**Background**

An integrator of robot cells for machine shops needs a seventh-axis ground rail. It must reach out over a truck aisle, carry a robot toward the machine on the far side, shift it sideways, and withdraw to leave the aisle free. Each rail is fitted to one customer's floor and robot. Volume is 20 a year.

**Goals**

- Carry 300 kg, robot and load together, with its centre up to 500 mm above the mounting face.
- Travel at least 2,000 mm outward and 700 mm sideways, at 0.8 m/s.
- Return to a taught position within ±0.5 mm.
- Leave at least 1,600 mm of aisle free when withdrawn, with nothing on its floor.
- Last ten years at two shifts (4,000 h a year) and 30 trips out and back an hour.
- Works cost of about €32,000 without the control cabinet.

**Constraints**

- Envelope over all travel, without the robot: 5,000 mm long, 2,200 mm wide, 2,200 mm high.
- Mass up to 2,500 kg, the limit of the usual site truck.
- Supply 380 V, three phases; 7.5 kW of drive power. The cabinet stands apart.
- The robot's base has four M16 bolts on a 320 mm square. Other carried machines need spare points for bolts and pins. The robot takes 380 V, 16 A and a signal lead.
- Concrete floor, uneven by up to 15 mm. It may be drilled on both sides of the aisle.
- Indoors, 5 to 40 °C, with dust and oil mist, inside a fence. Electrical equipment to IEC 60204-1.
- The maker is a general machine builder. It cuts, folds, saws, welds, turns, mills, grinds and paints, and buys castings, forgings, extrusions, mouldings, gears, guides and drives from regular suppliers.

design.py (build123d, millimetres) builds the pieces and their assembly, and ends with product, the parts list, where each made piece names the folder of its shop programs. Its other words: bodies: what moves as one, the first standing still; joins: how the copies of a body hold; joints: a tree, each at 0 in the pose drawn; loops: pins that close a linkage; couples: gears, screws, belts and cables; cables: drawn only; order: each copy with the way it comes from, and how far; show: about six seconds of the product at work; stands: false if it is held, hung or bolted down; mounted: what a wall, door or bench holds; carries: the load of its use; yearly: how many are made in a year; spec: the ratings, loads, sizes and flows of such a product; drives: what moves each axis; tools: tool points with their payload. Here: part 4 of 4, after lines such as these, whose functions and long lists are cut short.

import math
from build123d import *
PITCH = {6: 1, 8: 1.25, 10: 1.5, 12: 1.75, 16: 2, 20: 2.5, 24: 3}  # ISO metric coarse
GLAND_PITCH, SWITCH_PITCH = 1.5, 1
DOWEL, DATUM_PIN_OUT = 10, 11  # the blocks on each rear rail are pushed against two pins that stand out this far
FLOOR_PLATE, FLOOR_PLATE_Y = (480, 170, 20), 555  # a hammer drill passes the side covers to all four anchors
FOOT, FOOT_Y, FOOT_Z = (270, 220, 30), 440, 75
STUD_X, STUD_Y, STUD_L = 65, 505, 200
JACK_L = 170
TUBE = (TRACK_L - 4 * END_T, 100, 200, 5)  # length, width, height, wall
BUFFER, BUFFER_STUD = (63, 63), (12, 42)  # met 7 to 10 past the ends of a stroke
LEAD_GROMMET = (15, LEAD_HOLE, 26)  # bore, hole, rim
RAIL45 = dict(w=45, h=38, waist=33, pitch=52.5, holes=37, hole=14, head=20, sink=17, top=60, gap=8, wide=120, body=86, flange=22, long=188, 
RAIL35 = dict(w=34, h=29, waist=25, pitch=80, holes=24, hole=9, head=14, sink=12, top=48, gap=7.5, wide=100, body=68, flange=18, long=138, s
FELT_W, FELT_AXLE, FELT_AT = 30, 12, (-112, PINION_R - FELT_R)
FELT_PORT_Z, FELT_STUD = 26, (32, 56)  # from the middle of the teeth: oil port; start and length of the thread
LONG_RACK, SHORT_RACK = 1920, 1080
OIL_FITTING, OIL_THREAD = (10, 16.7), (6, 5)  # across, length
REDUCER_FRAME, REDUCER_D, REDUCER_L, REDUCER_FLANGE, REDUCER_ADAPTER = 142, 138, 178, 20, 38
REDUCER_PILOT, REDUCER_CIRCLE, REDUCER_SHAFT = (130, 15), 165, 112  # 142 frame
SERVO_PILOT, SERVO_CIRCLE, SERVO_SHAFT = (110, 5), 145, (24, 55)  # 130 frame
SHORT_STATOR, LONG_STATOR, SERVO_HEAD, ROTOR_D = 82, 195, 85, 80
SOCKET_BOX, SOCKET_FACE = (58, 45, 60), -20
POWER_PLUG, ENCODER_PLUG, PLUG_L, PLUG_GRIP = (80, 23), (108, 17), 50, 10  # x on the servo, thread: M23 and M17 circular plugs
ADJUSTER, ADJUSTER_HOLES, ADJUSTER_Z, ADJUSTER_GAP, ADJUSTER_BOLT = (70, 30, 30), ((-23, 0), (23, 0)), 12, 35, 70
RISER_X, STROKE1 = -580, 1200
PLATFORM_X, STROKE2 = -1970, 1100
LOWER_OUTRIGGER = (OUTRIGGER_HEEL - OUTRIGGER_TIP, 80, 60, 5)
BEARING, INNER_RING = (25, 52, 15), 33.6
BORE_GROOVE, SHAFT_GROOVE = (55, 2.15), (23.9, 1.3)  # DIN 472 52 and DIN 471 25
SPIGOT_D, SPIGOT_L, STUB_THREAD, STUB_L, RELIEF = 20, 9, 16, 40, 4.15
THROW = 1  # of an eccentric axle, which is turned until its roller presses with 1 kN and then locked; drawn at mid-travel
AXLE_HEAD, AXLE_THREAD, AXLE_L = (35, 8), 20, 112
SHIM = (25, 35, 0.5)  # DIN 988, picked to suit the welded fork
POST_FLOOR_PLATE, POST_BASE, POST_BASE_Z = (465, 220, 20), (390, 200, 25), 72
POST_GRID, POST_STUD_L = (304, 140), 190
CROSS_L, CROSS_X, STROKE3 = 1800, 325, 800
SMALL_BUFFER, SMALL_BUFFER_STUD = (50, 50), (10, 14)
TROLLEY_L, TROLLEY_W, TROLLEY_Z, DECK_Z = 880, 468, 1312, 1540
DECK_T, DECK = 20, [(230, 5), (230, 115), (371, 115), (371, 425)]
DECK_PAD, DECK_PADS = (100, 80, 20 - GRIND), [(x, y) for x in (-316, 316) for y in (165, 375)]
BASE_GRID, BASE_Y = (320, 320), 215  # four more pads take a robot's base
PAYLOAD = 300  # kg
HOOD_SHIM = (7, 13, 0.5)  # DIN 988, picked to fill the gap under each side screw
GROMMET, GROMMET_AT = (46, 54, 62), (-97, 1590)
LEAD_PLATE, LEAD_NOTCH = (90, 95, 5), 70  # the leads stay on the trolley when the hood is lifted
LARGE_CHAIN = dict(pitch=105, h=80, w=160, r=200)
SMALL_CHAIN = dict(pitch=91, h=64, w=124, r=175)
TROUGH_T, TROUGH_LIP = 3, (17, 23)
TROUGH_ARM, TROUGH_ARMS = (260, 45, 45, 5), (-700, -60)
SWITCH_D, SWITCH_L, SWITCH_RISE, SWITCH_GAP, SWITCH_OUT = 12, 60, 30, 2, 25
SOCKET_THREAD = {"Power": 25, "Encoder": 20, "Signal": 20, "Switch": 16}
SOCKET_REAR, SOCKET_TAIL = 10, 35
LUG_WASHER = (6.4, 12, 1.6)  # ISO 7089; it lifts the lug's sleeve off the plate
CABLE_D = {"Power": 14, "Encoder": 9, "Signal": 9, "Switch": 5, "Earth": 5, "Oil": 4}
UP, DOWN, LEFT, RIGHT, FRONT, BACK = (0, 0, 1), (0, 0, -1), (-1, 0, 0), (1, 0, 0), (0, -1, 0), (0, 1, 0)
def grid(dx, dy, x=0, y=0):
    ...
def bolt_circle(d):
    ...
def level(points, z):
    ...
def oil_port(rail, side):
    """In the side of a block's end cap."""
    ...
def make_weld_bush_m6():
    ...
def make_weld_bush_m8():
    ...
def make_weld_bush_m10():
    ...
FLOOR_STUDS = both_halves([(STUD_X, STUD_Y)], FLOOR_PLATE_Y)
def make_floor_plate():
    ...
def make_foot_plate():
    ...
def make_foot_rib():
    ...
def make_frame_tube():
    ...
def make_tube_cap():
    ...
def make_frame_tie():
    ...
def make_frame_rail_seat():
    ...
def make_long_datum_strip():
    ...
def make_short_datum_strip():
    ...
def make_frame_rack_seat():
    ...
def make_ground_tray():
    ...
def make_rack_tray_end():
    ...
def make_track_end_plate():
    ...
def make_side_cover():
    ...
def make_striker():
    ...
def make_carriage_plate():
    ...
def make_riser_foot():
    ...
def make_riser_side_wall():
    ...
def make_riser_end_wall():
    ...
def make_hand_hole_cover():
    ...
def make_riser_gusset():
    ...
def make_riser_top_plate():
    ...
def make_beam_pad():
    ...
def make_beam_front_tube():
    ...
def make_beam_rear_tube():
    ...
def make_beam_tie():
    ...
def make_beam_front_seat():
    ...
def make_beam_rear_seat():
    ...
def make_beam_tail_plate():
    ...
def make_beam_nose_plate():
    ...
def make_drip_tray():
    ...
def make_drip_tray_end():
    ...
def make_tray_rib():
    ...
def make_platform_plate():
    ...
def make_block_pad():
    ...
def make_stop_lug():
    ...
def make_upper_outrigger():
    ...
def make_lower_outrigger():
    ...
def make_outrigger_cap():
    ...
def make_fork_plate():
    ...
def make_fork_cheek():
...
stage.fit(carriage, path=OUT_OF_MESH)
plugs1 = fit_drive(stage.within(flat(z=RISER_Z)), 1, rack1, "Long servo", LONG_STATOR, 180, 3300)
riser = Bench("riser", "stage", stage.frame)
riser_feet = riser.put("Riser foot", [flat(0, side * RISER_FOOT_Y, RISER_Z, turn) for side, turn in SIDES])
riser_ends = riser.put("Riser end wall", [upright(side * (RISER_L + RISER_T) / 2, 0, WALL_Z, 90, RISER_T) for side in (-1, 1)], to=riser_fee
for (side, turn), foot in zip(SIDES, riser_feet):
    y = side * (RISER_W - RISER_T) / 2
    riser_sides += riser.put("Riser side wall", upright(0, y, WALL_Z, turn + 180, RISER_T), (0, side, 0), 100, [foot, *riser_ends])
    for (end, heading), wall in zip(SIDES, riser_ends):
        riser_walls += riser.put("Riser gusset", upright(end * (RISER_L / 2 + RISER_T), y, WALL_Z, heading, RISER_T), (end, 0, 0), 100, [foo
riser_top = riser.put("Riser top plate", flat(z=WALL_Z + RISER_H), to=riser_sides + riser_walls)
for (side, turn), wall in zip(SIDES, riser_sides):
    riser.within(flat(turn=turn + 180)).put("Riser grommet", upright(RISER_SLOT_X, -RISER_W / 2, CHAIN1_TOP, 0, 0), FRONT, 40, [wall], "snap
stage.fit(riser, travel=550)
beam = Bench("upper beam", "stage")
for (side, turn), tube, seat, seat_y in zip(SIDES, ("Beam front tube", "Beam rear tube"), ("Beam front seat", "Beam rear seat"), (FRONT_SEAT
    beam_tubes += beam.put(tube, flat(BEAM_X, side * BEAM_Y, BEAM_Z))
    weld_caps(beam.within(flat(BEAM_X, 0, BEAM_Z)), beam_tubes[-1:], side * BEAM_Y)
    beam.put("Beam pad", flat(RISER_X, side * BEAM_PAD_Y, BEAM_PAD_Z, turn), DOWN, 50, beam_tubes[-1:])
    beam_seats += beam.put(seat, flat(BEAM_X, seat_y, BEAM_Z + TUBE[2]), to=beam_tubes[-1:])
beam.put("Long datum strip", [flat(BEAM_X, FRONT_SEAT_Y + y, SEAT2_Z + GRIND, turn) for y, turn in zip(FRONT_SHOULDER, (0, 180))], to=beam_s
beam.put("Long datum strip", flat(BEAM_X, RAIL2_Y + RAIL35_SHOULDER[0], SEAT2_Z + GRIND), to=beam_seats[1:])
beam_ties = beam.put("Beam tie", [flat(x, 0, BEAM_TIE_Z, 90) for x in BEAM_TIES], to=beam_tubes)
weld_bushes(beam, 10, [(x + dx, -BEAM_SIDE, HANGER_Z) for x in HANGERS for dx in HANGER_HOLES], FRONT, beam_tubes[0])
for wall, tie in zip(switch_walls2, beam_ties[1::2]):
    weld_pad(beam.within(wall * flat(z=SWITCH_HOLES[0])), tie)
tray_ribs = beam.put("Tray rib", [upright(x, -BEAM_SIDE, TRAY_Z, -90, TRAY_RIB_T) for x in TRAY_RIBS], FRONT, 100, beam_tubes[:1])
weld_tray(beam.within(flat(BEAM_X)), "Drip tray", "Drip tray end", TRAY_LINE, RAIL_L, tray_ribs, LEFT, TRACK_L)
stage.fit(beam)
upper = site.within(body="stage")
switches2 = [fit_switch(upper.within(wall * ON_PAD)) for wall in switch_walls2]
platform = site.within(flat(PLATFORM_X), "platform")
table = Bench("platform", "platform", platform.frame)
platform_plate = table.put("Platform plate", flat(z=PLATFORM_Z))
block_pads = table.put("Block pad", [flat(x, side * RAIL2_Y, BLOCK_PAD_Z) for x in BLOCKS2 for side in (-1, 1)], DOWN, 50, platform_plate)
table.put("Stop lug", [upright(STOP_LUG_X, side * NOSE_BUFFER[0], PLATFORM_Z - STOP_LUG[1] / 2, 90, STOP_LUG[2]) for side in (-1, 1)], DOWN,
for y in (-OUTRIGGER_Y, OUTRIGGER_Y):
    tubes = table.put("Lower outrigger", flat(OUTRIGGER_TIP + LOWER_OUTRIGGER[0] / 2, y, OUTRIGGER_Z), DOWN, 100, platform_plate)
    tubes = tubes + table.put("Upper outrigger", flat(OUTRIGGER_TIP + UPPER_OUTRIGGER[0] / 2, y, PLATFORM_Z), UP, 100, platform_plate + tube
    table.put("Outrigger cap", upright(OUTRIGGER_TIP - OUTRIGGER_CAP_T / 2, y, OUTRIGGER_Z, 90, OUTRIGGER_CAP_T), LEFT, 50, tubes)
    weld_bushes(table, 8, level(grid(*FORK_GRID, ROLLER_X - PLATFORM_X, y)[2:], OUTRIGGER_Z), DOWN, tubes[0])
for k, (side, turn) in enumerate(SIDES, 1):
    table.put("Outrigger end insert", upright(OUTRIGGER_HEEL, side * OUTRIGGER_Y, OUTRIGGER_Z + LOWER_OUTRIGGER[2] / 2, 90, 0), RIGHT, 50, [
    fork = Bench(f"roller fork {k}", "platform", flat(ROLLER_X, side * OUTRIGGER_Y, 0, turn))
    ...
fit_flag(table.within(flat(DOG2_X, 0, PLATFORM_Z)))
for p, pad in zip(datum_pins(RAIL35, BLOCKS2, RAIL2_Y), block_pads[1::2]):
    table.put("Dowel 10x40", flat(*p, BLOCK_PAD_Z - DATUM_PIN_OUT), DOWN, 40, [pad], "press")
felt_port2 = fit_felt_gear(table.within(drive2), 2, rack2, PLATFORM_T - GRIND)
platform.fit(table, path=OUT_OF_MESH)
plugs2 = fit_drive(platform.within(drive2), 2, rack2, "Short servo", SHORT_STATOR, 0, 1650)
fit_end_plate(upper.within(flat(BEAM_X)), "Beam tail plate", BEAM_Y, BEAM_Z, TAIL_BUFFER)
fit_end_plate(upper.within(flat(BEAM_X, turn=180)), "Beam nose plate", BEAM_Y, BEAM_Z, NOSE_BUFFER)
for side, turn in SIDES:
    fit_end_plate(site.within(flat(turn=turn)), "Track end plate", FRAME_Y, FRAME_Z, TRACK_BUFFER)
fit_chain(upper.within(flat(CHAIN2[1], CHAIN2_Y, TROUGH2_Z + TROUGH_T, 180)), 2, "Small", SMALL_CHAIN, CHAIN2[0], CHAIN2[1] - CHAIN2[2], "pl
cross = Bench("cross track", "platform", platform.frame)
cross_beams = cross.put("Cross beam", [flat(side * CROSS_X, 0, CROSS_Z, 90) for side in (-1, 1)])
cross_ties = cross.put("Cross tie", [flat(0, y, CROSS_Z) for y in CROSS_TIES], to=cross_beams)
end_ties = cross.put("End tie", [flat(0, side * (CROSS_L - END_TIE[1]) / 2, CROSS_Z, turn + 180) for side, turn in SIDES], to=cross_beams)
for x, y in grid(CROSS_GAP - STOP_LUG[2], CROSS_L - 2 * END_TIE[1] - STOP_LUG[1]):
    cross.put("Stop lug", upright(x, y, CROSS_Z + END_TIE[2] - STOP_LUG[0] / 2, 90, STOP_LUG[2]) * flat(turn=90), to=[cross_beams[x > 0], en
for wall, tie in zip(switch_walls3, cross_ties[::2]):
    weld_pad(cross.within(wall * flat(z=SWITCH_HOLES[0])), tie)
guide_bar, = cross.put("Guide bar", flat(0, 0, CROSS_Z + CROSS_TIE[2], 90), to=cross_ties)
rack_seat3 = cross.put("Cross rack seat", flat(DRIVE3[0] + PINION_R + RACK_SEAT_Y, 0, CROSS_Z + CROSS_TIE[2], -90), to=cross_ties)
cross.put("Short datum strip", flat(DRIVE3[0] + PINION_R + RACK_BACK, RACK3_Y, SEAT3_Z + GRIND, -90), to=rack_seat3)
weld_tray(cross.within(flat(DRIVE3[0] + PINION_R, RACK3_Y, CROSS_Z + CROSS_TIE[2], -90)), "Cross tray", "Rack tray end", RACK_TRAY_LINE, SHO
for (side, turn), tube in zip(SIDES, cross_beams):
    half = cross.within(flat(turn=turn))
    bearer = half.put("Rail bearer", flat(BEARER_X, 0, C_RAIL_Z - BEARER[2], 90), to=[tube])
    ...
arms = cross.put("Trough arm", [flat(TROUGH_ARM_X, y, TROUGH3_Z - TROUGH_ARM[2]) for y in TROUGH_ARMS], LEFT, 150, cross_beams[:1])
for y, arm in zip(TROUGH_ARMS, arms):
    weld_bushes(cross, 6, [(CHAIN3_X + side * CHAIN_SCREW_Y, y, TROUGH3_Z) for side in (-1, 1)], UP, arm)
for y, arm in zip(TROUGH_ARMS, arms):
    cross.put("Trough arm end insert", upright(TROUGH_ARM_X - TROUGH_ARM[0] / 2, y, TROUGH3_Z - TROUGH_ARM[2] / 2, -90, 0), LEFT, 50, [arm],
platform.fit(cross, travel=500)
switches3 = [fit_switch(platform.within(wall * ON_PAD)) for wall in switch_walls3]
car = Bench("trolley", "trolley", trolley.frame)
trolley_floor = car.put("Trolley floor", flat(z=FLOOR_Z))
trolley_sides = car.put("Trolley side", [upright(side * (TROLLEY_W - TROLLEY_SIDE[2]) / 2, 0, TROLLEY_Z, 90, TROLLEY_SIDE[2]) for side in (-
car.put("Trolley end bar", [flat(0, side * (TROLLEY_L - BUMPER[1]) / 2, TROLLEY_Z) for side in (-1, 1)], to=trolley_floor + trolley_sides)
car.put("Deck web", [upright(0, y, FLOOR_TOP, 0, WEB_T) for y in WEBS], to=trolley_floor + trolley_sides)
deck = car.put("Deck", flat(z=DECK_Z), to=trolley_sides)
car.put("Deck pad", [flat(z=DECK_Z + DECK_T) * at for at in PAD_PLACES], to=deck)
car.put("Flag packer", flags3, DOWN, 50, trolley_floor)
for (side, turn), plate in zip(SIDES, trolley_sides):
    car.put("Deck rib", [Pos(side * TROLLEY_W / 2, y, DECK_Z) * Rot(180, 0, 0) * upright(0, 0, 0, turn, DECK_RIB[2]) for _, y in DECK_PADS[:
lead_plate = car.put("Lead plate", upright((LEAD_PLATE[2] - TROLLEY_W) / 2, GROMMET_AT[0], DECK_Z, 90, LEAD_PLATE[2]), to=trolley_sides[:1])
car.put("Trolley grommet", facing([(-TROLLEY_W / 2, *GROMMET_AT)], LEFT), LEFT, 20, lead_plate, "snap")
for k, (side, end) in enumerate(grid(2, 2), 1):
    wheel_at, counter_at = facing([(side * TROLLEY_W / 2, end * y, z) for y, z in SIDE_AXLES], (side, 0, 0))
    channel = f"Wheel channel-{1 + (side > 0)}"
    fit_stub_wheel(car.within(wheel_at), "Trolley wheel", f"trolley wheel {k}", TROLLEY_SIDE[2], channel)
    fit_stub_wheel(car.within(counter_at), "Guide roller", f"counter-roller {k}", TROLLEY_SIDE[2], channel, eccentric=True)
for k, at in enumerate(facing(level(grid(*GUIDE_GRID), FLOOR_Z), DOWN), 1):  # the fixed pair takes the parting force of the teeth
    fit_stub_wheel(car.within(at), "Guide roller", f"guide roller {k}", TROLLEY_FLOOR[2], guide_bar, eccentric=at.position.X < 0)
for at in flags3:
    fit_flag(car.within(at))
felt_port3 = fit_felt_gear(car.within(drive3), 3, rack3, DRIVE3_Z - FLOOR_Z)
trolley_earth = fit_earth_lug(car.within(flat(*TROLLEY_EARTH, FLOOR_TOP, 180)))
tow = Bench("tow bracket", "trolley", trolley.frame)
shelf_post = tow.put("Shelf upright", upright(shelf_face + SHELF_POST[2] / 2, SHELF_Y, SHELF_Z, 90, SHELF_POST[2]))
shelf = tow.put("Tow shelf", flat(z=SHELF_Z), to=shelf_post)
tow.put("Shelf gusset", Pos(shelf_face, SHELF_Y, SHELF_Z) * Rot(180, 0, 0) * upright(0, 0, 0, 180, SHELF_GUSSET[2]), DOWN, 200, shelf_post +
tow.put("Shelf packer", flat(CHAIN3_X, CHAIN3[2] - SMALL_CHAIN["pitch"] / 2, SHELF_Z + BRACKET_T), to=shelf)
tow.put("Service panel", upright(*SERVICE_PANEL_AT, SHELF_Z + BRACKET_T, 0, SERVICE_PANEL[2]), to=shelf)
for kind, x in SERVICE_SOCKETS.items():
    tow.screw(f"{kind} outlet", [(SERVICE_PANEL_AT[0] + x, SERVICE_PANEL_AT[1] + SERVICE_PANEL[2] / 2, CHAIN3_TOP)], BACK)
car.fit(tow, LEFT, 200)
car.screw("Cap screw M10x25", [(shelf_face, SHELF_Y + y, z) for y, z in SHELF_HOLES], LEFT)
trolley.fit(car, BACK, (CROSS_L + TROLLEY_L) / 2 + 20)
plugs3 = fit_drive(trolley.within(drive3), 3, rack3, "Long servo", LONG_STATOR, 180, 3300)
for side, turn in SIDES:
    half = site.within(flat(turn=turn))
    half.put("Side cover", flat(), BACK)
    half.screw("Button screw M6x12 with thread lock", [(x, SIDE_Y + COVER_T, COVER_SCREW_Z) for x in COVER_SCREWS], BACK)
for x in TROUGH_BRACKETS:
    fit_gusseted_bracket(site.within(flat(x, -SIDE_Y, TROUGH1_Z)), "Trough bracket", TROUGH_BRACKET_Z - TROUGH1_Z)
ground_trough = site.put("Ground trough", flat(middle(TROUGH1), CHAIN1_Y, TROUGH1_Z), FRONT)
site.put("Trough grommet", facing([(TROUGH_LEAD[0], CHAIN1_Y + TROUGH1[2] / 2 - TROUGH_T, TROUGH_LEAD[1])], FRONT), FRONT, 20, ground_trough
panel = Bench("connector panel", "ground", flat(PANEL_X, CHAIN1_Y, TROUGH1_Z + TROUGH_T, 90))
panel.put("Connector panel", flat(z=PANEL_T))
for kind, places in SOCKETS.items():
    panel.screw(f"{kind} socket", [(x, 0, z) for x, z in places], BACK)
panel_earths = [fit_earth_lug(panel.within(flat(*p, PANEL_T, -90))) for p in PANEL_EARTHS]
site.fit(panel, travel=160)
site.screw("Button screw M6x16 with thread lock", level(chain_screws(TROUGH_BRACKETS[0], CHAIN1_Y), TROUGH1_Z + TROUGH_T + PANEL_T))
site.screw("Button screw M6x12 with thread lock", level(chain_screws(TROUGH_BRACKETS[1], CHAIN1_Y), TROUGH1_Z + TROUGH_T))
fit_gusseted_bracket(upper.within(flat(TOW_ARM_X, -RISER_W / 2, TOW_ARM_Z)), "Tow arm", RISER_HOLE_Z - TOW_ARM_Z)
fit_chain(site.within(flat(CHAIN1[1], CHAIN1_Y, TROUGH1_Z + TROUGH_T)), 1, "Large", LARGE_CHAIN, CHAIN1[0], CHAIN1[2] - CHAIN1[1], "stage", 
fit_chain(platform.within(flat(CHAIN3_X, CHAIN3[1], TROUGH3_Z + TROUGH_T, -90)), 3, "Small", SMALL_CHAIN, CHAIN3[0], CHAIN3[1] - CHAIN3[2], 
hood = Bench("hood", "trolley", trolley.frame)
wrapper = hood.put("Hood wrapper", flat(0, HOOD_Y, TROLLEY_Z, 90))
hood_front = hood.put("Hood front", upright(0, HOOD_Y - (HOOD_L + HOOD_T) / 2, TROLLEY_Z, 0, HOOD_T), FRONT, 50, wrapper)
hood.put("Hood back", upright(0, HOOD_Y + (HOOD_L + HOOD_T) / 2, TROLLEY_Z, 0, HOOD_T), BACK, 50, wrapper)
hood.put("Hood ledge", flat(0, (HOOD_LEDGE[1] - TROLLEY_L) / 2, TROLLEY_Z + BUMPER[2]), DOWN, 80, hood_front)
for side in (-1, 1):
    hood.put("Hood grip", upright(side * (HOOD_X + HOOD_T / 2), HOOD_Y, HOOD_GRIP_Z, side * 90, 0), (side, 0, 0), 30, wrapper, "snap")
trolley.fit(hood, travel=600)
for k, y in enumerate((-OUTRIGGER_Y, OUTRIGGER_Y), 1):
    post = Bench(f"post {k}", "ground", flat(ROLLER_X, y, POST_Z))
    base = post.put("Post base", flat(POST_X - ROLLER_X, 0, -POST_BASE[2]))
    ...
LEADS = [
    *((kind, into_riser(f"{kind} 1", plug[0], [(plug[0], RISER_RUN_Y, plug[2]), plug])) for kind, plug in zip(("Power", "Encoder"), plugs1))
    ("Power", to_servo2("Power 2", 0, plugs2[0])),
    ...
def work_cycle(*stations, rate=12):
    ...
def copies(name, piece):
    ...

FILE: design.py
if __name__ == "__main__":
    assembly = Compound(children=[
        *copies("Floor plate", make_floor_plate()),  # Floor plate
        *copies("Post floor plate", make_post_floor_plate()),  # Post floor plate
        *copies("Foot plate", make_foot_plate()),  # Foot plate
        *copies("Foot rib", make_foot_rib()),  # Foot rib
        *copies("Frame tube", make_frame_tube()),  # Frame tube
        *copies("Tube cap", make_tube_cap()),  # Tube cap
        *copies("Frame tie", make_frame_tie()),  # Frame tie
        *copies("Frame rail seat", make_frame_rail_seat()),  # Frame rail seat
        *copies("Frame rack seat", make_frame_rack_seat()),  # Frame rack seat
        *copies("Track end plate", make_track_end_plate()),  # Track end plate
        *copies("Side cover", make_side_cover()),  # Side cover
        *copies("Carriage plate", make_carriage_plate()),  # Carriage plate
        *copies("Riser foot", make_riser_foot()),  # Riser foot
        *copies("Riser gusset", make_riser_gusset()),  # Riser gusset
        *copies("Riser top plate", make_riser_top_plate()),  # Riser top plate
        *copies("Riser side wall", make_riser_side_wall()),  # Riser side wall
        *copies("Riser end wall", make_riser_end_wall()),  # Riser end wall
        *copies("Beam pad", make_beam_pad()),  # Beam pad
        *copies("Beam front tube", make_beam_front_tube()),  # Beam front tube
        *copies("Beam rear tube", make_beam_rear_tube()),  # Beam rear tube
        *copies("Beam tie", make_beam_tie()),  # Beam tie
        *copies("Beam rear seat", make_beam_rear_seat()),  # Beam rear seat
        *copies("Beam tail plate", make_beam_tail_plate()),  # Beam tail plate
        *copies("Beam nose plate", make_beam_nose_plate()),  # Beam nose plate
        *copies("Beam front seat", make_beam_front_seat()),  # Beam front seat
        *copies("Tray rib", make_tray_rib()),  # Tray rib
        *copies("Drip tray", make_drip_tray()),  # Drip tray
        *copies("Platform plate", make_platform_plate()),  # Platform plate
        *copies("Block pad", make_block_pad()),  # Block pad
        *copies("Striker", make_striker()),  # Striker
        *copies("Upper outrigger", make_upper_outrigger()),  # Upper outrigger
        *copies("Lower outrigger", make_lower_outrigger()),  # Lower outrigger
        *copies("Outrigger cap", make_outrigger_cap()),  # Outrigger cap
        *copies("Fork plate", make_fork_plate()),  # Fork plate
        *copies("Fork cheek", make_fork_cheek()),  # Fork cheek
        *copies("Support roller", make_support_roller()),  # Support roller
        *copies("Trolley wheel", make_trolley_wheel()),  # Trolley wheel
        *copies("Guide roller", make_guide_roller()),  # Guide roller
        *copies("Stub axle", make_stub_axle()),  # Stub axle
        *copies("Roller axle", make_roller_axle()),  # Roller axle
        *copies("Roller spacer", make_roller_spacer()),  # Roller spacer
        *copies("Post base", make_post_base()),  # Post base
        *copies("Post tube", make_post_tube()),  # Post tube
        *copies("Post fin", make_post_fin()),  # Post fin
        *copies("Post knee", make_post_knee()),  # Post knee
        *copies("Landing ramp", make_landing_ramp()),  # Landing ramp
        *copies("Cross foot", make_cross_foot()),  # Cross foot
        *copies("Cross gusset", make_cross_gusset()),  # Cross gusset
        *copies("Cross beam", make_cross_beam()),  # Cross beam
        *copies("Cross beam cap", make_cross_beam_cap()),  # Cross beam cap
        *copies("Cross tie", make_cross_tie()),  # Cross tie
        *copies("End tie", make_end_tie()),  # End tie
        *copies("Cross rack seat", make_cross_rack_seat()),  # Cross rack seat
        *copies("Guide bar", make_guide_bar()),  # Guide bar
        *copies("Rail bearer", make_rail_bearer()),  # Rail bearer
        *copies("Bearer cap", make_bearer_cap()),  # Bearer cap
        *copies("Wheel channel", make_wheel_channel()),  # Wheel channel
        *copies("Stop plate", make_stop_plate()),  # Stop plate
        *copies("Trolley side", make_trolley_side()),  # Trolley side
        *copies("Trolley floor", make_trolley_floor()),  # Trolley floor
        *copies("Trolley end bar", make_trolley_end_bar()),  # Trolley end bar
        *copies("Deck web", make_deck_web()),  # Deck web
        *copies("Deck", make_deck()),  # Deck
        *copies("Deck pad", make_deck_pad()),  # Deck pad
        *copies("Deck rib", make_deck_rib()),  # Deck rib
        *copies("Hood wrapper", make_hood_wrapper()),  # Hood wrapper
        *copies("Hood front", make_hood_front()),  # Hood front
        *copies("Hood back", make_hood_back()),  # Hood back
        *copies("Motor plate", make_motor_plate()),  # Motor plate
        *copies("Adjuster block", make_adjuster_block()),  # Adjuster block
        *copies("Ground trough", make_ground_trough()),  # Ground trough
        *copies("Beam trough", make_beam_trough()),  # Beam trough
        *copies("Cross trough", make_cross_trough()),  # Cross trough
        *copies("Trough bracket", make_trough_bracket()),  # Trough bracket
        *copies("Bracket gusset", make_bracket_gusset()),  # Bracket gusset
        *copies("Tow arm", make_tow_arm()),  # Tow arm
        *copies("Tow angle", make_tow_angle()),  # Tow angle
        *copies("Trough arm", make_trough_arm()),  # Trough arm
        *copies("Connector panel", make_connector_panel()),  # Connector panel
        *copies("Trough hanger", make_trough_hanger()),  # Trough hanger
        *copies("Tow shelf", make_tow_shelf()),  # Tow shelf
        *copies("Shelf upright", make_shelf_upright()),  # Shelf upright
        *copies("Shelf gusset", make_shelf_gusset()),  # Shelf gusset
        *copies("Shelf packer", make_shelf_packer()),  # Shelf packer
        *copies("Switch bracket", make_switch_bracket()),  # Switch bracket
        *copies("Switch flag", make_switch_flag()),  # Switch flag
        *copies("Stop lug", make_stop_lug()),  # Stop lug
        *copies("Weld bush M8", make_weld_bush_m8()),  # Weld bush M8
        *copies("Weld bush M6", make_weld_bush_m6()),  # Weld bush M6
        *copies("Weld bush M10", make_weld_bush_m10()),  # Weld bush M10
        *copies("Tapped pad", make_tapped_pad()),  # Tapped pad
        *copies("Lead plate", make_lead_plate()),  # Lead plate
        *copies("Eccentric axle", make_eccentric_axle()),  # Eccentric axle
        *copies("Hand hole cover", make_hand_hole_cover()),  # Hand hole cover
        *copies("Ground tray", make_ground_tray()),  # Ground tray
        *copies("Cross tray", make_cross_tray()),  # Cross tray
        *copies("Rack tray end", make_rack_tray_end()),  # Rack tray end
        *copies("Drip tray end", make_drip_tray_end()),  # Drip tray end
        *copies("Flag packer", make_flag_packer()),  # Flag packer
        *copies("Hood ledge", make_hood_ledge()),  # Hood ledge
        *copies("Long datum strip", make_long_datum_strip()),  # Long datum strip
        *copies("Short datum strip", make_short_datum_strip()),  # Short datum strip
        *copies("Service panel", make_service_panel()),  # Service panel
        *copies("Profile rail 45", make_profile_rail(RAIL45)),  # Profile rail 45
        *copies("Rail block 45", make_rail_block(RAIL45)),  # Rail block 45
        *copies("Rail cap 45", make_rail_cap(RAIL45)),  # Rail cap 45
        *copies("Profile rail 35", make_profile_rail(RAIL35)),  # Profile rail 35
        *copies("Rail block 35", make_rail_block(RAIL35)),  # Rail block 35
        *copies("Rail cap 35", make_rail_cap(RAIL35)),  # Rail cap 35
        *copies("Long rack", make_rack(LONG_RACK)),  # Long rack
        *copies("Short rack", make_rack(SHORT_RACK)),  # Short rack
        *copies("Pinion", make_pinion()),  # Pinion
        *copies("Locking sleeve", make_locking_sleeve()),  # Locking sleeve
        *copies("Felt gear", make_felt_gear()),  # Felt gear
        *copies("Felt gear axle", make_felt_gear_axle()),  # Felt gear axle
        *copies("Reducer housing", make_reducer_housing()),  # Reducer housing
        *copies("Reducer output", make_reducer_output()),  # Reducer output
        *copies("Reducer input", make_reducer_input()),  # Reducer input
        *copies("Long servo stator", make_servo_stator(LONG_STATOR)),  # Long servo stator
        *copies("Long servo rotor", make_servo_rotor(LONG_STATOR)),  # Long servo rotor
        *copies("Long servo brake and encoder", make_servo_brake_and_encoder()),  # Long servo brake and encoder
        *copies("Short servo stator", make_servo_stator(SHORT_STATOR)),  # Short servo stator
        *copies("Short servo rotor", make_servo_rotor(SHORT_STATOR)),  # Short servo rotor
        *copies("Short servo brake and encoder", make_servo_brake_and_encoder()),  # Short servo brake and encoder
        *copies("Power plug", make_plug(POWER_PLUG[1])),  # Power plug
        *copies("Encoder plug", make_plug(ENCODER_PLUG[1])),  # Encoder plug
        *copies("Switch plug", make_plug(SWITCH_D)),  # Switch plug
        *copies("Power socket", make_socket(SOCKET_THREAD["Power"])),  # Power socket
        *copies("Encoder socket", make_socket(SOCKET_THREAD["Encoder"])),  # Encoder socket
        *copies("Switch socket", make_socket(SOCKET_THREAD["Switch"])),  # Switch socket
        *copies("Signal socket", make_socket(SOCKET_THREAD["Signal"])),  # Signal socket
        *copies("Power outlet", make_socket(SOCKET_THREAD["Power"])),  # Power outlet
        *copies("Signal outlet", make_socket(SOCKET_THREAD["Signal"])),  # Signal outlet
        *copies("Limit switch", make_limit_switch()),  # Limit switch
        *copies("Oil pump", make_oil_pump()),  # Oil pump
        *copies("Oil distributor", make_oil_distributor()),  # Oil distributor
        *copies("Oil fitting", make_oil_fitting()),  # Oil fitting
        *copies("Hood grip", make_hood_grip()),  # Hood grip
        *copies("Large chain fixed end", make_chain_link(LARGE_CHAIN, "fixed")),  # Large chain fixed end
        *copies("Large chain link", make_chain_link(LARGE_CHAIN)),  # Large chain link
        *copies("Large chain moving end", make_chain_link(LARGE_CHAIN, "moving")),  # Large chain moving end
        *copies("Small chain fixed end", make_chain_link(SMALL_CHAIN, "fixed")),  # Small chain fixed end
        *copies("Small chain link", make_chain_link(SMALL_CHAIN)),  # Small chain link
        *copies("Small chain moving end", make_chain_link(SMALL_CHAIN, "moving")),  # Small chain moving end
        *copies("End buffer", make_buffer(BUFFER, BUFFER_STUD)),  # End buffer
        *copies("Trolley buffer", make_buffer(SMALL_BUFFER, SMALL_BUFFER_STUD)),  # Trolley buffer
        *copies("Trolley grommet", make_grommet(*GROMMET, LEAD_PLATE[2])),  # Trolley grommet
        *copies("Riser grommet", make_slot_grommet()),  # Riser grommet
        *copies("Cable saddle", make_cable_saddle()),  # Cable saddle
        *copies("Earth lug", make_ring_terminal_terminal()),  # Earth lug
        *copies("Earth lug sleeve", make_ring_terminal_sleeve()),  # Earth lug sleeve
        *copies("Earth screw with thread lock", make_button_screw(10)),  # Earth screw with thread lock
        *copies("Lug washer", make_ring(*LUG_WASHER)),  # Lug washer
        *copies("Earth bolt with thread lock", make_hexagon_bolt(10, 20, 6.4)),  # Earth bolt with thread lock
        *copies("Earth washer", make_ring(10.5, 20, 2)),  # Earth washer
        *copies("Hood shim", make_ring(*HOOD_SHIM)),  # Hood shim
        *copies("Shim ring", make_ring(*SHIM)),  # Shim ring
        *copies("Trough grommet", make_grommet(*LEAD_GROMMET, TROUGH_T)),  # Trough grommet
        *copies("Frame grommet", make_grommet(*LEAD_GROMMET, TUBE[3])),  # Frame grommet
        *copies("Outrigger end insert", make_tube_plug(LOWER_OUTRIGGER)),  # Outrigger end insert
        *copies("Trough arm end insert", make_tube_plug(TROUGH_ARM)),  # Trough arm end insert
        *copies("Bearing inner ring", make_ring(BEARING[0], INNER_RING, BEARING[2])),  # Bearing inner ring
        *copies("Bearing outer ring", make_ring(INNER_RING + 0.1, *BEARING[1:])),  # Bearing outer ring
        *copies("Bore circlip", make_circlip(45.6, BORE_GROOVE[0], 2, 7.6)),  # Bore circlip
        *copies("Shaft circlip", make_circlip(SHAFT_GROOVE[0], 30, 1.2, 4.2)),  # Shaft circlip
        *copies("Cap screw M6x16", make_cap_screw(6, 16)),  # Cap screw M6x16
        *copies("Cap screw M6x20", make_cap_screw(6, 20)),  # Cap screw M6x20
        *copies("Cap screw M8x20", make_cap_screw(8, 20)),  # Cap screw M8x20
        *copies("Cap screw M8x25", make_cap_screw(8, 25)),  # Cap screw M8x25
        *copies("Cap screw M8x30", make_cap_screw(8, 30)),  # Cap screw M8x30
        *copies("Cap screw M8x45", make_cap_screw(8, 45)),  # Cap screw M8x45
        *copies("Cap screw M10x20 with thread lock", make_cap_screw(10, 20)),  # Cap screw M10x20 with thread lock
        *copies("Cap screw M10x25", make_cap_screw(10, 25)),  # Cap screw M10x25
        *copies("Cap screw M10x40", make_cap_screw(10, 40)),  # Cap screw M10x40
        *copies("Cap screw M10x75", make_cap_screw(10, 75)),  # Cap screw M10x75
        *copies("Cap screw M12x30", make_cap_screw(12, 30)),  # Cap screw M12x30
        *copies("Cap screw M12x35", make_cap_screw(12, 35)),  # Cap screw M12x35
        *copies("Cap screw M12x45", make_cap_screw(12, 45)),  # Cap screw M12x45
        *copies("Cap screw M12x60", make_cap_screw(12, 60)),  # Cap screw M12x60
        *copies("Cap screw M16x45", make_cap_screw(16, 45)),  # Cap screw M16x45
        *copies("Cap screw M16x50", make_cap_screw(16, 50)),  # Cap screw M16x50
        *copies("Cap screw M16x60", make_cap_screw(16, 60)),  # Cap screw M16x60
        *copies("Button screw M6x12 with thread lock", make_button_screw(12)),  # Button screw M6x12 with thread lock
        *copies("Button screw M6x16 with thread lock", make_button_screw(16)),  # Button screw M6x16 with thread lock
        *copies("Countersunk screw M12x35", make_countersunk_screw(12, 35)),  # Countersunk screw M12x35
        *copies("Adjusting bolt", make_hexagon_bolt(10, ADJUSTER_BOLT, 6.4)),  # Adjusting bolt
        *copies("Jack bolt", make_hexagon_bolt(24, JACK_L, 15)),  # Jack bolt
        *copies("Levelling stud", make_rod(20, -STUD_L, 0)),  # Levelling stud
        *copies("Post stud", make_rod(20, -POST_STUD_L, 0)),  # Post stud
        *copies("Dowel 10x40", make_rod(DOWEL, 0, 40)),  # Dowel 10x40
        *copies("Dowel 10x60", make_rod(DOWEL, 0, 60)),  # Dowel 10x60
        *copies("Nut M10", make_nut(10, 8.4)),  # Nut M10
        *copies("Nut M20", make_nut(20, 18)),  # Nut M20
        *copies("Nut M24", make_nut(24, 21.5)),  # Nut M24
        *copies("Switch nut", make_nut(SWITCH_D, 6)),  # Switch nut
        *copies("Thin nut M12", make_nut(12, 6)),  # Thin nut M12
        *copies("Lock nut M6", make_lock_nut(6, 5.2, 7)),  # Lock nut M6
        *copies("Lock nut M12", make_lock_nut(12, 10.8, 14.4)),  # Lock nut M12
        *copies("Lock nut M16", make_lock_nut(16, 14.8, 19.6)),  # Lock nut M16

        *copies("Lock nut M20", make_lock_nut(20, 18, 24)),  # Lock nut M20
        *copies("Washer M10", make_ring(10.5, 20, 2)),  # Washer M10
        *copies("Washer M12", make_ring(13, 24, 2.5)),  # Washer M12
        *copies("Washer M16", make_ring(17, 30, 3)),  # Washer M16
        *copies("Washer M20", make_ring(21, 37, 3)),  # Washer M20
    ])

S235, S355, SHEET, ALLOY = "mild steel S235", "structural steel S355", "steel DC01", "alloy steel 42CrMo4"
WHITE, YELLOW, OLIVE = "#d4d4d4 paint", "#d0d000 paint", "#9f9e00 paint"
LIGHT, GREY, DARK, BLACK, BLACKENED = "#989c9e paint", "#707374 paint", "#535456 paint", "#1c1c1c paint", "blackened steel"
GUIDE45 = "profile rail and roller carriage 45, long flanged, preloaded, 1950 long, 116 kN"
GUIDE35 = "profile rail and carriage 35, long flanged, 1950 long, 60.2 kN"
REDUCER = "planetary reducer 142 frame, 20:1, 500 N m, with input clamp"
LONG_SERVO = "AC servo motor 130 frame, 380 V 3 kW, 9.55 N m, 3000 rpm, with 24 V brake 16 N m and multi-turn absolute encoder"
SHORT_SERVO = "AC servo motor 130 frame, 380 V 1.5 kW, 4.8 N m, 3000 rpm, with 24 V brake 16 N m and multi-turn absolute encoder"
OILER = "felt lubricating gear, module 4, 18 teeth, on its hollow axle"
RING_TERMINAL = "crimp ring terminal M6, yellow, 4-6 mm2"
LARGE_CARRIER, SMALL_CARRIER = "energy chain 80 x 160, pitch 105, R200", "energy chain 64 x 124, pitch 91, R175, without camber"  # the small one runs close under the cross beams


def made(folder, finish, material=S235, cut=None):
    return {"folder": folder, "material": material, "finish": finish, **({"threads": cut} if cut else {})}


def bought(name, material, finish, grams, cut=None):
    return {"bought": name, "material": material, "finish": finish, "grams": grams, **({"threads": cut} if cut else {})}


def threads(points, d, length, way=DOWN, male=False, pitch=None):
    return [{"male": male, "d": d, "pitch": pitch or PITCH[d], "from": p, "to": list(Vector(*p) + Vector(*way) * length)} for p in points]


def block_threads(rail):
    ports = [t for side in (-1, 1) for t in threads([oil_port(rail, side)], OIL_THREAD[0], OIL_THREAD[1] + 2, (0, -side, 0))]
    return threads(level(grid(*rail["bolts"]), rail["top"]), rail["thread"], rail["flange"]) + ports


def panel_thread(kind):
    return threads([(0, 0, 0)], SOCKET_THREAD[kind], SOCKET_REAR, DOWN, True, GLAND_PITCH)


SERVO_SOCKETS = [t for x, d in (POWER_PLUG, ENCODER_PLUG) for t in threads([(x, SOCKET_FACE, 0)], d, PLUG_GRIP, BACK, True, 1)]

product = {
    "name": "Telescoping robot seventh-axis ground rail with cross trolley",
    "yearly": 20,
    "pieces": {  # seats, threads, earth points and running faces stay bare, and lugs and bushes take their weldment's colour
        "Floor plate": made("floor_plate", BLACK, S235, threads(level(FLOOR_STUDS, 0), 20, FLOOR_PLATE[2], UP)),
        "Post floor plate": made("post_floor_plate", BLACK, S235, threads(level(grid(*POST_GRID), 0), 20, POST_FLOOR_PLATE[2], UP)),
        "Foot plate": made("foot_plate", WHITE, S235, threads([(0, STUD_Y - FOOT_Y, 0)], 24, FOOT[2], UP)),
        "Foot rib": made("foot_rib", WHITE),
        "Frame tube": made("frame_tube", WHITE),
        "Tube cap": made("tube_cap", WHITE),
        "Frame tie": made("frame_tie", WHITE),
        "Frame rail seat": made("frame_rail_seat", WHITE),
        "Frame rack seat": made("frame_rack_seat", WHITE),
        "Track end plate": made("track_end_plate", WHITE, S355),
        "Side cover": made("side_cover", YELLOW),
        "Carriage plate": made("carriage_plate", GREY),
        "Riser foot": made("riser_foot", GREY),
        "Riser gusset": made("riser_gusset", GREY),
        "Riser top plate": made("riser_top_plate", GREY),
        "Riser side wall": made("riser_side_wall", DARK),
        "Riser end wall": made("riser_end_wall", DARK),
        "Beam pad": made("beam_pad", WHITE),
        "Beam front tube": made("beam_front_tube", WHITE),
        "Beam rear tube": made("beam_rear_tube", WHITE),
        "Beam tie": made("beam_tie", WHITE),
        "Beam rear seat": made("beam_rear_seat", WHITE),
        "Beam tail plate": made("beam_tail_plate", WHITE, S355),
        "Beam nose plate": made("beam_nose_plate", WHITE, S355),
        "Beam front seat": made("beam_front_seat", BLACK),
        "Tray rib": made("tray_rib", BLACK),
        "Drip tray": made("drip_tray", "#7c7c48 paint", SHEET),
        "Platform plate": made("platform_plate", GREY),
        "Block pad": made("block_pad", GREY),
        "Striker": made("striker", GREY),
        "Upper outrigger": made("upper_outrigger", GREY),
        "Lower outrigger": made("lower_outrigger", GREY),
        "Outrigger cap": made("outrigger_cap", DARK),
        "Fork plate": made("fork_plate", OLIVE),
        "Fork cheek": made("fork_cheek", OLIVE),
        "Support roller": made("support_roller", BLACKENED, ALLOY),
        "Trolley wheel": made("trolley_wheel", BLACKENED, ALLOY),
        "Guide roller": made("guide_roller", BLACKENED, ALLOY),
        "Stub axle": made("stub_axle", BLACKENED, ALLOY, threads([(0, 0, -STUB_L)], STUB_THREAD, STUB_L - SPIGOT_L - RELIEF, UP, True)),
        "Roller axle": made("roller_axle", BLACKENED, ALLOY, threads([(0, 0, AXLE_L)], AXLE_THREAD, AXLE_L - AXLE_SHANK - RELIEF, DOWN, True)),
        "Roller spacer": made("roller_spacer", BLACKENED, "steel C45"),
        "Post base": made("post_base", WHITE),
        "Post tube": made("post_tube", WHITE),
        "Post fin": made("post_fin", WHITE),
        "Post knee": made("post_knee", WHITE),
        "Landing ramp": made("landing_ramp", WHITE, S355),
        "Cross foot": made("cross_foot", GREY),
        "Cross gusset": made("cross_gusset", GREY),
        "Cross beam": made("cross_beam", OLIVE),
        "Cross beam cap": made("cross_beam_cap", OLIVE),
        "Cross tie": made("cross_tie", OLIVE),
        "End tie": made("end_tie", OLIVE),
        "Cross rack seat": made("cross_rack_seat", OLIVE),
        "Guide bar": made("guide_bar", OLIVE, S355),
        "Rail bearer": made("rail_bearer", LIGHT),
        "Bearer cap": made("bearer_cap", LIGHT),
        "Wheel channel": made("wheel_channel", DARK, S355),
        "Stop plate": made("stop_plate", WHITE, S355),
        "Trolley side": made("trolley_side", OLIVE),
        "Trolley floor": made("trolley_floor", OLIVE),
        "Trolley end bar": made("trolley_end_bar", OLIVE),
        "Deck web": made("deck_web", OLIVE),
        "Deck": made("deck", OLIVE),
        "Deck pad": made("deck_pad", OLIVE),
        "Deck rib": made("deck_rib", OLIVE),
        "Hood wrapper": made("hood_wrapper", YELLOW),
        "Hood front": made("hood_front", YELLOW),
        "Hood back": made("hood_back", YELLOW),
        "Motor plate": made("motor_plate", OLIVE),
        "Adjuster block": made("adjuster_block", OLIVE, S235, threads([(0, -ADJUSTER[1] / 2, ADJUSTER_Z)], 10, ADJUSTER[1], BACK)),
        "Ground trough": made("ground_trough", GREY),
        "Beam trough": made("beam_trough", GREY),
        "Cross trough": made("cross_trough", GREY),
        "Trough bracket": made("trough_bracket", GREY),
        "Bracket gusset": made("bracket_gusset", GREY),
        "Tow arm": made("tow_arm", GREY),
        "Tow angle": made("tow_angle", GREY),
        "Trough arm": made("trough_arm", GREY),
        "Connector panel": made("connector_panel", GREY),
        "Trough hanger": made("trough_hanger", WHITE),
        "Tow shelf": made("tow_shelf", WHITE),
        "Shelf upright": made("shelf_upright", WHITE),
        "Shelf gusset": made("shelf_gusset", WHITE),
        "Shelf packer": made("shelf_packer", WHITE),
        "Switch bracket": made("switch_bracket", BLACK),
        "Switch flag": made("switch_flag", BLACK),
        "Stop lug": made("stop_lug", GREY),
        "Weld bush M8": made("weld_bush_m8", GREY),
        "Weld bush M6": made("weld_bush_m6", WHITE),
        "Weld bush M10": made("weld_bush_m10", WHITE),
        "Tapped pad": made("tapped_pad", WHITE),
        "Lead plate": made("lead_plate", OLIVE),
        "Eccentric axle": made("eccentric_axle", BLACKENED, ALLOY, threads([(0, -THROW, -STUB_L)], STUB_THREAD, STUB_L - SPIGOT_L - RELIEF, UP, True)),
        "Hand hole cover": made("hand_hole_cover", DARK, SHEET),
        "Ground tray": made("ground_tray", WHITE, SHEET),
        "Cross tray": made("cross_tray", OLIVE, SHEET),
        "Rack tray end": made("rack_tray_end", WHITE, SHEET),
        "Drip tray end": made("drip_tray_end", "#7c7c48 paint", SHEET),
        "Flag packer": made("flag_packer", OLIVE),
        "Hood ledge": made("hood_ledge", YELLOW),
        "Long datum strip": made("long_datum_strip", BLACK),
        "Short datum strip": made("short_datum_strip", OLIVE),
        "Service panel": made("service_panel", WHITE),
        "Profile rail 45": bought(GUIDE45, "bearing steel", "ground steel", 19400),
        "Rail block 45": bought(GUIDE45, "bearing steel", BLACKENED, 4570, block_threads(RAIL45)),
        "Rail cap 45": bought("press-in hole cap C12", "acetal (POM)", "dark green plastic", 1),
        "Profile rail 35": bought(GUIDE35, "bearing steel", "ground steel", 12300),
        "Rail block 35": bought(GUIDE35, "bearing steel", BLACKENED, 2060, block_threads(RAIL35)),
        "Rail cap 35": bought("press-in hole cap C8", "acetal (POM)", "dark green plastic", 1),
        "Long rack": bought("helical rack, module 4, 39 x 39, cut to 1920, hardened and ground", "steel C45", BLACKENED, 20200),
        "Short rack": bought("helical rack, module 4, 39 x 39, cut to 1080, hardened and ground", "steel C45", BLACKENED, 11360),
        "Pinion": bought("helical pinion, module 4, 25 teeth, case-hardened and ground", "case-hardening steel 16MnCr5", BLACKENED, 2300),
        "Locking sleeve": bought("keyless clamp sleeve 40 x 65, 8 screws M6, 900 N m", "steel", "steel", 600),
        "Felt gear": bought(OILER, "felt", "#2a2a2a felt", 60),
        "Felt gear axle": bought(OILER, "steel", "zinc steel", 160, threads([(0, 0, FELT_STUD[0])], FELT_AXLE, FELT_STUD[1], UP, True)),
        "Reducer housing": bought(REDUCER, "steel", GREY, 11000, threads(level(bolt_circle(REDUCER_CIRCLE), 0), 10, REDUCER_FLANGE, UP) + threads(level(bolt_circle(SERVO_CIRCLE), REDUCER_L), 8, REDUCER_FLANGE)),
        "Reducer output": bought(REDUCER, "steel", "ground steel", 5200),
        "Reducer input": bought(REDUCER, "steel", "ground steel", 800),
        "Long servo stator": bought(LONG_SERVO, "steel", GREY, 8200),
        "Long servo rotor": bought(LONG_SERVO, "steel", "ground steel", 3300),
        "Long servo brake and encoder": bought(LONG_SERVO, "aluminium", LIGHT, 2300, SERVO_SOCKETS),
        "Short servo stator": bought(SHORT_SERVO, "steel", GREY, 3900),
        "Short servo rotor": bought(SHORT_SERVO, "steel", "ground steel", 1700),
        "Short servo brake and encoder": bought(SHORT_SERVO, "aluminium", LIGHT, 2300, SERVO_SOCKETS),
        "Power plug": bought("keyed M23 power plug, 6 pins, 630 V 30 A", "zinc", "black plastic", 110, threads([(0, 0, 0)], POWER_PLUG[1], PLUG_GRIP + 2, UP, pitch=1)),
        "Encoder plug": bought("keyed M17 signal plug, 12 pins", "zinc", "black plastic", 50, threads([(0, 0, 0)], ENCODER_PLUG[1], PLUG_GRIP + 2, UP, pitch=1)),
        "Switch plug": bought("keyed M12 A cable plug, 4 pins, 4 A", "brass", "black plastic", 20, threads([(0, 0, 0)], SWITCH_D, PLUG_GRIP + 2, UP, pitch=SWITCH_PITCH)),
        "Power socket": bought("keyed M23 power panel socket, 6 pins, 630 V 30 A", "brass", "nickel", 60, panel_thread("Power")),
        "Encoder socket": bought("keyed M17 signal panel socket, 12 pins", "brass", "nickel", 35, panel_thread("Encoder")),
        "Switch socket": bought("keyed M12 A panel socket, 4 pins, 4 A", "brass", "nickel", 20, panel_thread("Switch")),
        "Signal socket": bought("keyed M17 signal panel socket, 17 pins", "brass", "nickel", 35, panel_thread("Signal")),
        "Power outlet": bought("keyed M23 power panel socket, 6 female contacts, 630 V 30 A", "brass", "nickel", 60, panel_thread("Power")),
        "Signal outlet": bought("keyed M17 signal panel socket, 17 female contacts", "brass", "nickel", 35, panel_thread("Signal")),
        "Limit switch": bought("inductive proximity limit switch M12 x 1, 24 V PNP, 4 mm", "brass", "black plastic", 30, threads([(0, 0, SWITCH_RISE)], SWITCH_D, SWITCH_L, DOWN, True, SWITCH_PITCH)),
        "Oil pump": bought("battery lubricator with timer and three outlets, 0.7 l of VG46 oil", "aluminium", LIGHT, 2200),
        "Oil distributor": bought("progressive oil distributor, 6 outlets for 4 mm tube", "aluminium", LIGHT, 260),
        "Oil fitting": bought("push-in fitting M6, 4 mm tube, straight", "brass", "nickel", 8, threads([(0, 0, 0)], *OIL_THREAD, DOWN, True)),
        "Hood grip": bought("snap-in recessed grip for a 110 x 36 slot in 2 mm sheet", "PA6", "black plastic", 24),
        "Large chain fixed end": bought(LARGE_CARRIER, "PA6-GF30", "#3e3e3e plastic", 360),
        "Large chain link": bought(LARGE_CARRIER, "PA6-GF30", "#3e3e3e plastic", 360),
        "Large chain moving end": bought(LARGE_CARRIER, "PA6-GF30", "#3e3e3e plastic", 360),
        "Small chain fixed end": bought(SMALL_CARRIER, "PA6-GF30", "#3e3e3e plastic", 240),
        "Small chain link": bought(SMALL_CARRIER, "PA6-GF30", "#3e3e3e plastic", 240),
        "Small chain moving end": bought(SMALL_CARRIER, "PA6-GF30", "#3e3e3e plastic", 240),
        "End buffer": bought("polyurethane stop buffer 63 x 63 on a steel plate with M12 stud", "polyurethane", "#b8480f plastic", 300, threads([(0, 0, 0)], *BUFFER_STUD, DOWN, True)),
        "Trolley buffer": bought("polyurethane stop buffer 50 x 50 on a steel plate with M10 stud", "polyurethane", "black plastic", 150, threads([(0, 0, 0)], *SMALL_BUFFER_STUD, DOWN, True)),
        "Trolley grommet": bought("rubber grommet for a 54 mm hole, 5 mm panel", "rubber", "black rubber", 8.5),
        "Riser grommet": bought("rubber grommet strip for a 15 mm edge, 195 long", "rubber", "black rubber", 10),
        "Cable saddle": bought("self-adhesive cable saddle, opening 40 x 27", "PA6", "black plastic", 8),
        "Earth lug": bought(RING_TERMINAL, "copper, tinned", "tin", 1.87),
        "Earth lug sleeve": bought(RING_TERMINAL, "pvc", "yellow plastic", 0.19),
        "Earth screw with thread lock": {"bought": "ISO7380 M6x10", "finish": "zinc steel"},
        "Lug washer": {"bought": "ISO7089 M6", "finish": "zinc steel"},
        "Earth bolt with thread lock": {"bought": "ISO4017 M10x20", "finish": "zinc steel"},
        "Earth washer": {"bought": "ISO7089 M10", "finish": "zinc steel"},
        "Hood shim": bought("shim ring DIN 988 7 x 13 x 0.5", "steel", "steel", 0.37),
        "Shim ring": bought("shim ring DIN 988 25 x 35 x 0.5", "steel", "steel", 1.8),
        "Trough grommet": bought("rubber grommet for a 20 mm hole, 3 mm panel", "rubber", "black rubber", 1.7),
        "Frame grommet": bought("rubber grommet for a 20 mm hole, 5 mm panel", "rubber", "#d4d4d4 rubber", 2.1),
        "Outrigger end insert": bought("ribbed end insert for tube 80 x 60 x 5", "LDPE", "dark grey plastic", 22),
        "Trough arm end insert": bought("ribbed end insert for tube 45 x 45 x 5", "LDPE", "dark grey plastic", 10),
        "Bearing inner ring": {"bought": "BEARING 6205"},
        "Bearing outer ring": {"bought": "BEARING 6205"},
        "Bore circlip": bought("bore circlip DIN 472 52 x 2, groove 55 x 2.15", "spring steel", BLACKENED, 8.8),
        "Shaft circlip": bought("shaft circlip DIN 471 25 x 1.2, groove 23.9 x 1.3", "spring steel", BLACKENED, 1.8),
        "Cap screw M6x16": {"bought": "ISO4762 M6x16", "finish": BLACKENED},
        "Cap screw M6x20": {"bought": "ISO4762 M6x20", "finish": BLACKENED},
        "Cap screw M8x20": {"bought": "ISO4762 M8x20", "finish": BLACKENED},
        "Cap screw M8x25": {"bought": "ISO4762 M8x25", "finish": BLACKENED},
        "Cap screw M8x30": {"bought": "ISO4762 M8x30", "finish": BLACKENED},
        "Cap screw M8x45": {"bought": "ISO4762 M8x45", "finish": BLACKENED},
        "Cap screw M10x20 with thread lock": {"bought": "ISO4762 M10x20", "finish": BLACKENED},
        "Cap screw M10x25": {"bought": "ISO4762 M10x25", "finish": BLACKENED},
        "Cap screw M10x40": {"bought": "ISO4762 M10x40", "finish": BLACKENED},
        "Cap screw M10x75": {"bought": "ISO4762 M10x75", "finish": BLACKENED},
        "Cap screw M12x30": {"bought": "ISO4762 M12x30", "finish": BLACKENED},
        "Cap screw M12x35": {"bought": "ISO4762 M12x35", "finish": BLACKENED},
        "Cap screw M12x45": {"bought": "ISO4762 M12x45", "finish": BLACKENED},
        "Cap screw M12x60": {"bought": "ISO4762 M12x60", "finish": BLACKENED},
        "Cap screw M16x45": {"bought": "ISO4762 M16x45", "finish": BLACKENED},
        "Cap screw M16x50": {"bought": "ISO4762 M16x50", "finish": BLACKENED},
        "Cap screw M16x60": {"bought": "ISO4762 M16x60", "finish": BLACKENED},
        "Button screw M6x12 with thread lock": {"bought": "ISO7380 M6x12", "finish": BLACKENED},
        "Button screw M6x16 with thread lock": {"bought": "ISO7380 M6x16", "finish": BLACKENED},
        "Countersunk screw M12x35": {"bought": "ISO10642 M12x35", "finish": BLACKENED},
        "Adjusting bolt": {"bought": "ISO4017 M10x70", "finish": BLACKENED},
        "Jack bolt": {"bought": "ISO4017 M24x170", "finish": BLACKENED},
        "Levelling stud": {"bought": "ROD M20x200", "finish": BLACKENED},
        "Post stud": {"bought": "ROD M20x190", "finish": BLACKENED},
        "Dowel 10x40": {"bought": "ISO2338 10x40"},
        "Dowel 10x60": {"bought": "ISO2338 10x60"},
        "Nut M10": {"bought": "ISO4032 M10", "finish": BLACKENED},
        "Nut M20": {"bought": "ISO4032 M20", "finish": BLACKENED},
        "Nut M24": {"bought": "ISO4032 M24", "finish": BLACKENED},
        "Switch nut": {"bought": "ISO4035 M12x1", "finish": BLACKENED},
        "Thin nut M12": {"bought": "ISO4035 M12", "finish": BLACKENED},
        "Lock nut M6": {"bought": "ISO7040 M6", "finish": BLACKENED},
        "Lock nut M12": {"bought": "ISO7040 M12", "finish": BLACKENED},
        "Lock nut M16": {"bought": "ISO7040 M16", "finish": BLACKENED},
        "Lock nut M20": {"bought": "ISO7040 M20", "finish": BLACKENED},
        "Washer M10": {"bought": "ISO7089 M10", "finish": BLACKENED},
        "Washer M12": {"bought": "ISO7089 M12", "finish": BLACKENED},
        "Washer M16": {"bought": "ISO7089 M16", "finish": BLACKENED},
        "Washer M20": {"bought": "ISO7089 M20", "finish": BLACKENED},
    },
    "bodies": BODIES,
    "joins": JOINS,
    "joints": JOINTS,
    "loops": LOOPS,
    "couples": COUPLES,
    "drives": DRIVES,
    "tools": [{"on": "Deck-1", "at": [PLATFORM_X, BASE_Y, DECK_Z + DECK_T + DECK_PAD[2]], "payload_kg": PAYLOAD}],  # amid the pads, in their plane; the load's centre up to 500 above
    # The cabinet stands apart and plugs into the connector panel.
    # 380 V three-phase, through its isolator and a 16 A breaker: one servo drive an axis. Power socket n feeds servo n (6.5 A, 17 A peak; axis 2: 3.3 A, 9 A peak) by 4 x 2.5 mm2.
    # The carried machine has 380 V, 16 A from power socket 4 to the power outlet, and its signals from the signal socket to the signal outlet.
    # Earth: a fixed 16 mm2 conductor from the cabinet goes to the earth bolt of the frame. 6 mm2 leads bond frame, panel, riser, platform and trolley, as a second way beside each power lead's own core.
    # 24 V, fused at 5 A: drive n releases brake n (0.9 A) by the pair in the same lead; switch sockets 1 to 6 take the two limit switches of each axis to the controller's inputs.
    # The encoders end each stroke. While a flag covers a limit switch, the drive allows only a ramp down to rest at that end, and drops its brake if the axis is faster.
    # The controller holds axes 1 and 2 together to 1.3 m/s2, which asks 1450 N of drive 2. The chains' lids open, so a lead is changed without threading it.
    # 5 V, 0.3 A from each drive: encoder socket n to encoder n.
    # Racks, pinions and the gaps between the stages lie open, so the rail runs only inside a fence.
    # Stop buttons and gate switches act on the cabinet's two-channel safety relay, which takes the drives' torque off and drops the brakes.
    "cables": [{"d": CABLE_D[kind], "finish": {"Oil": "white plastic", "Earth": "green plastic"}.get(kind, "dark grey rubber"), "through": points} for kind, points in LEADS],  # the white ones are oil tubes
    "order": site.steps,
    "show": work_cycle((STROKE1, STROKE2, -STROKE3 / 2, 3), (0, 0, STROKE3 / 2, 3), (0, 0, 0, 1.2)),
    "carries": [{"on": [f"Deck pad-{k}" for k in range(1, len(PAD_PLACES) + 1)], "newtons": round(9.81 * PAYLOAD)}],
    "stands": False,
    "mounted": anchored,  # four resin anchors in each plate, without which it tips at full reach; only their holes are drawn
    "spec": {"grams": 2000000, "volts": 380, "watts": 7500},
}
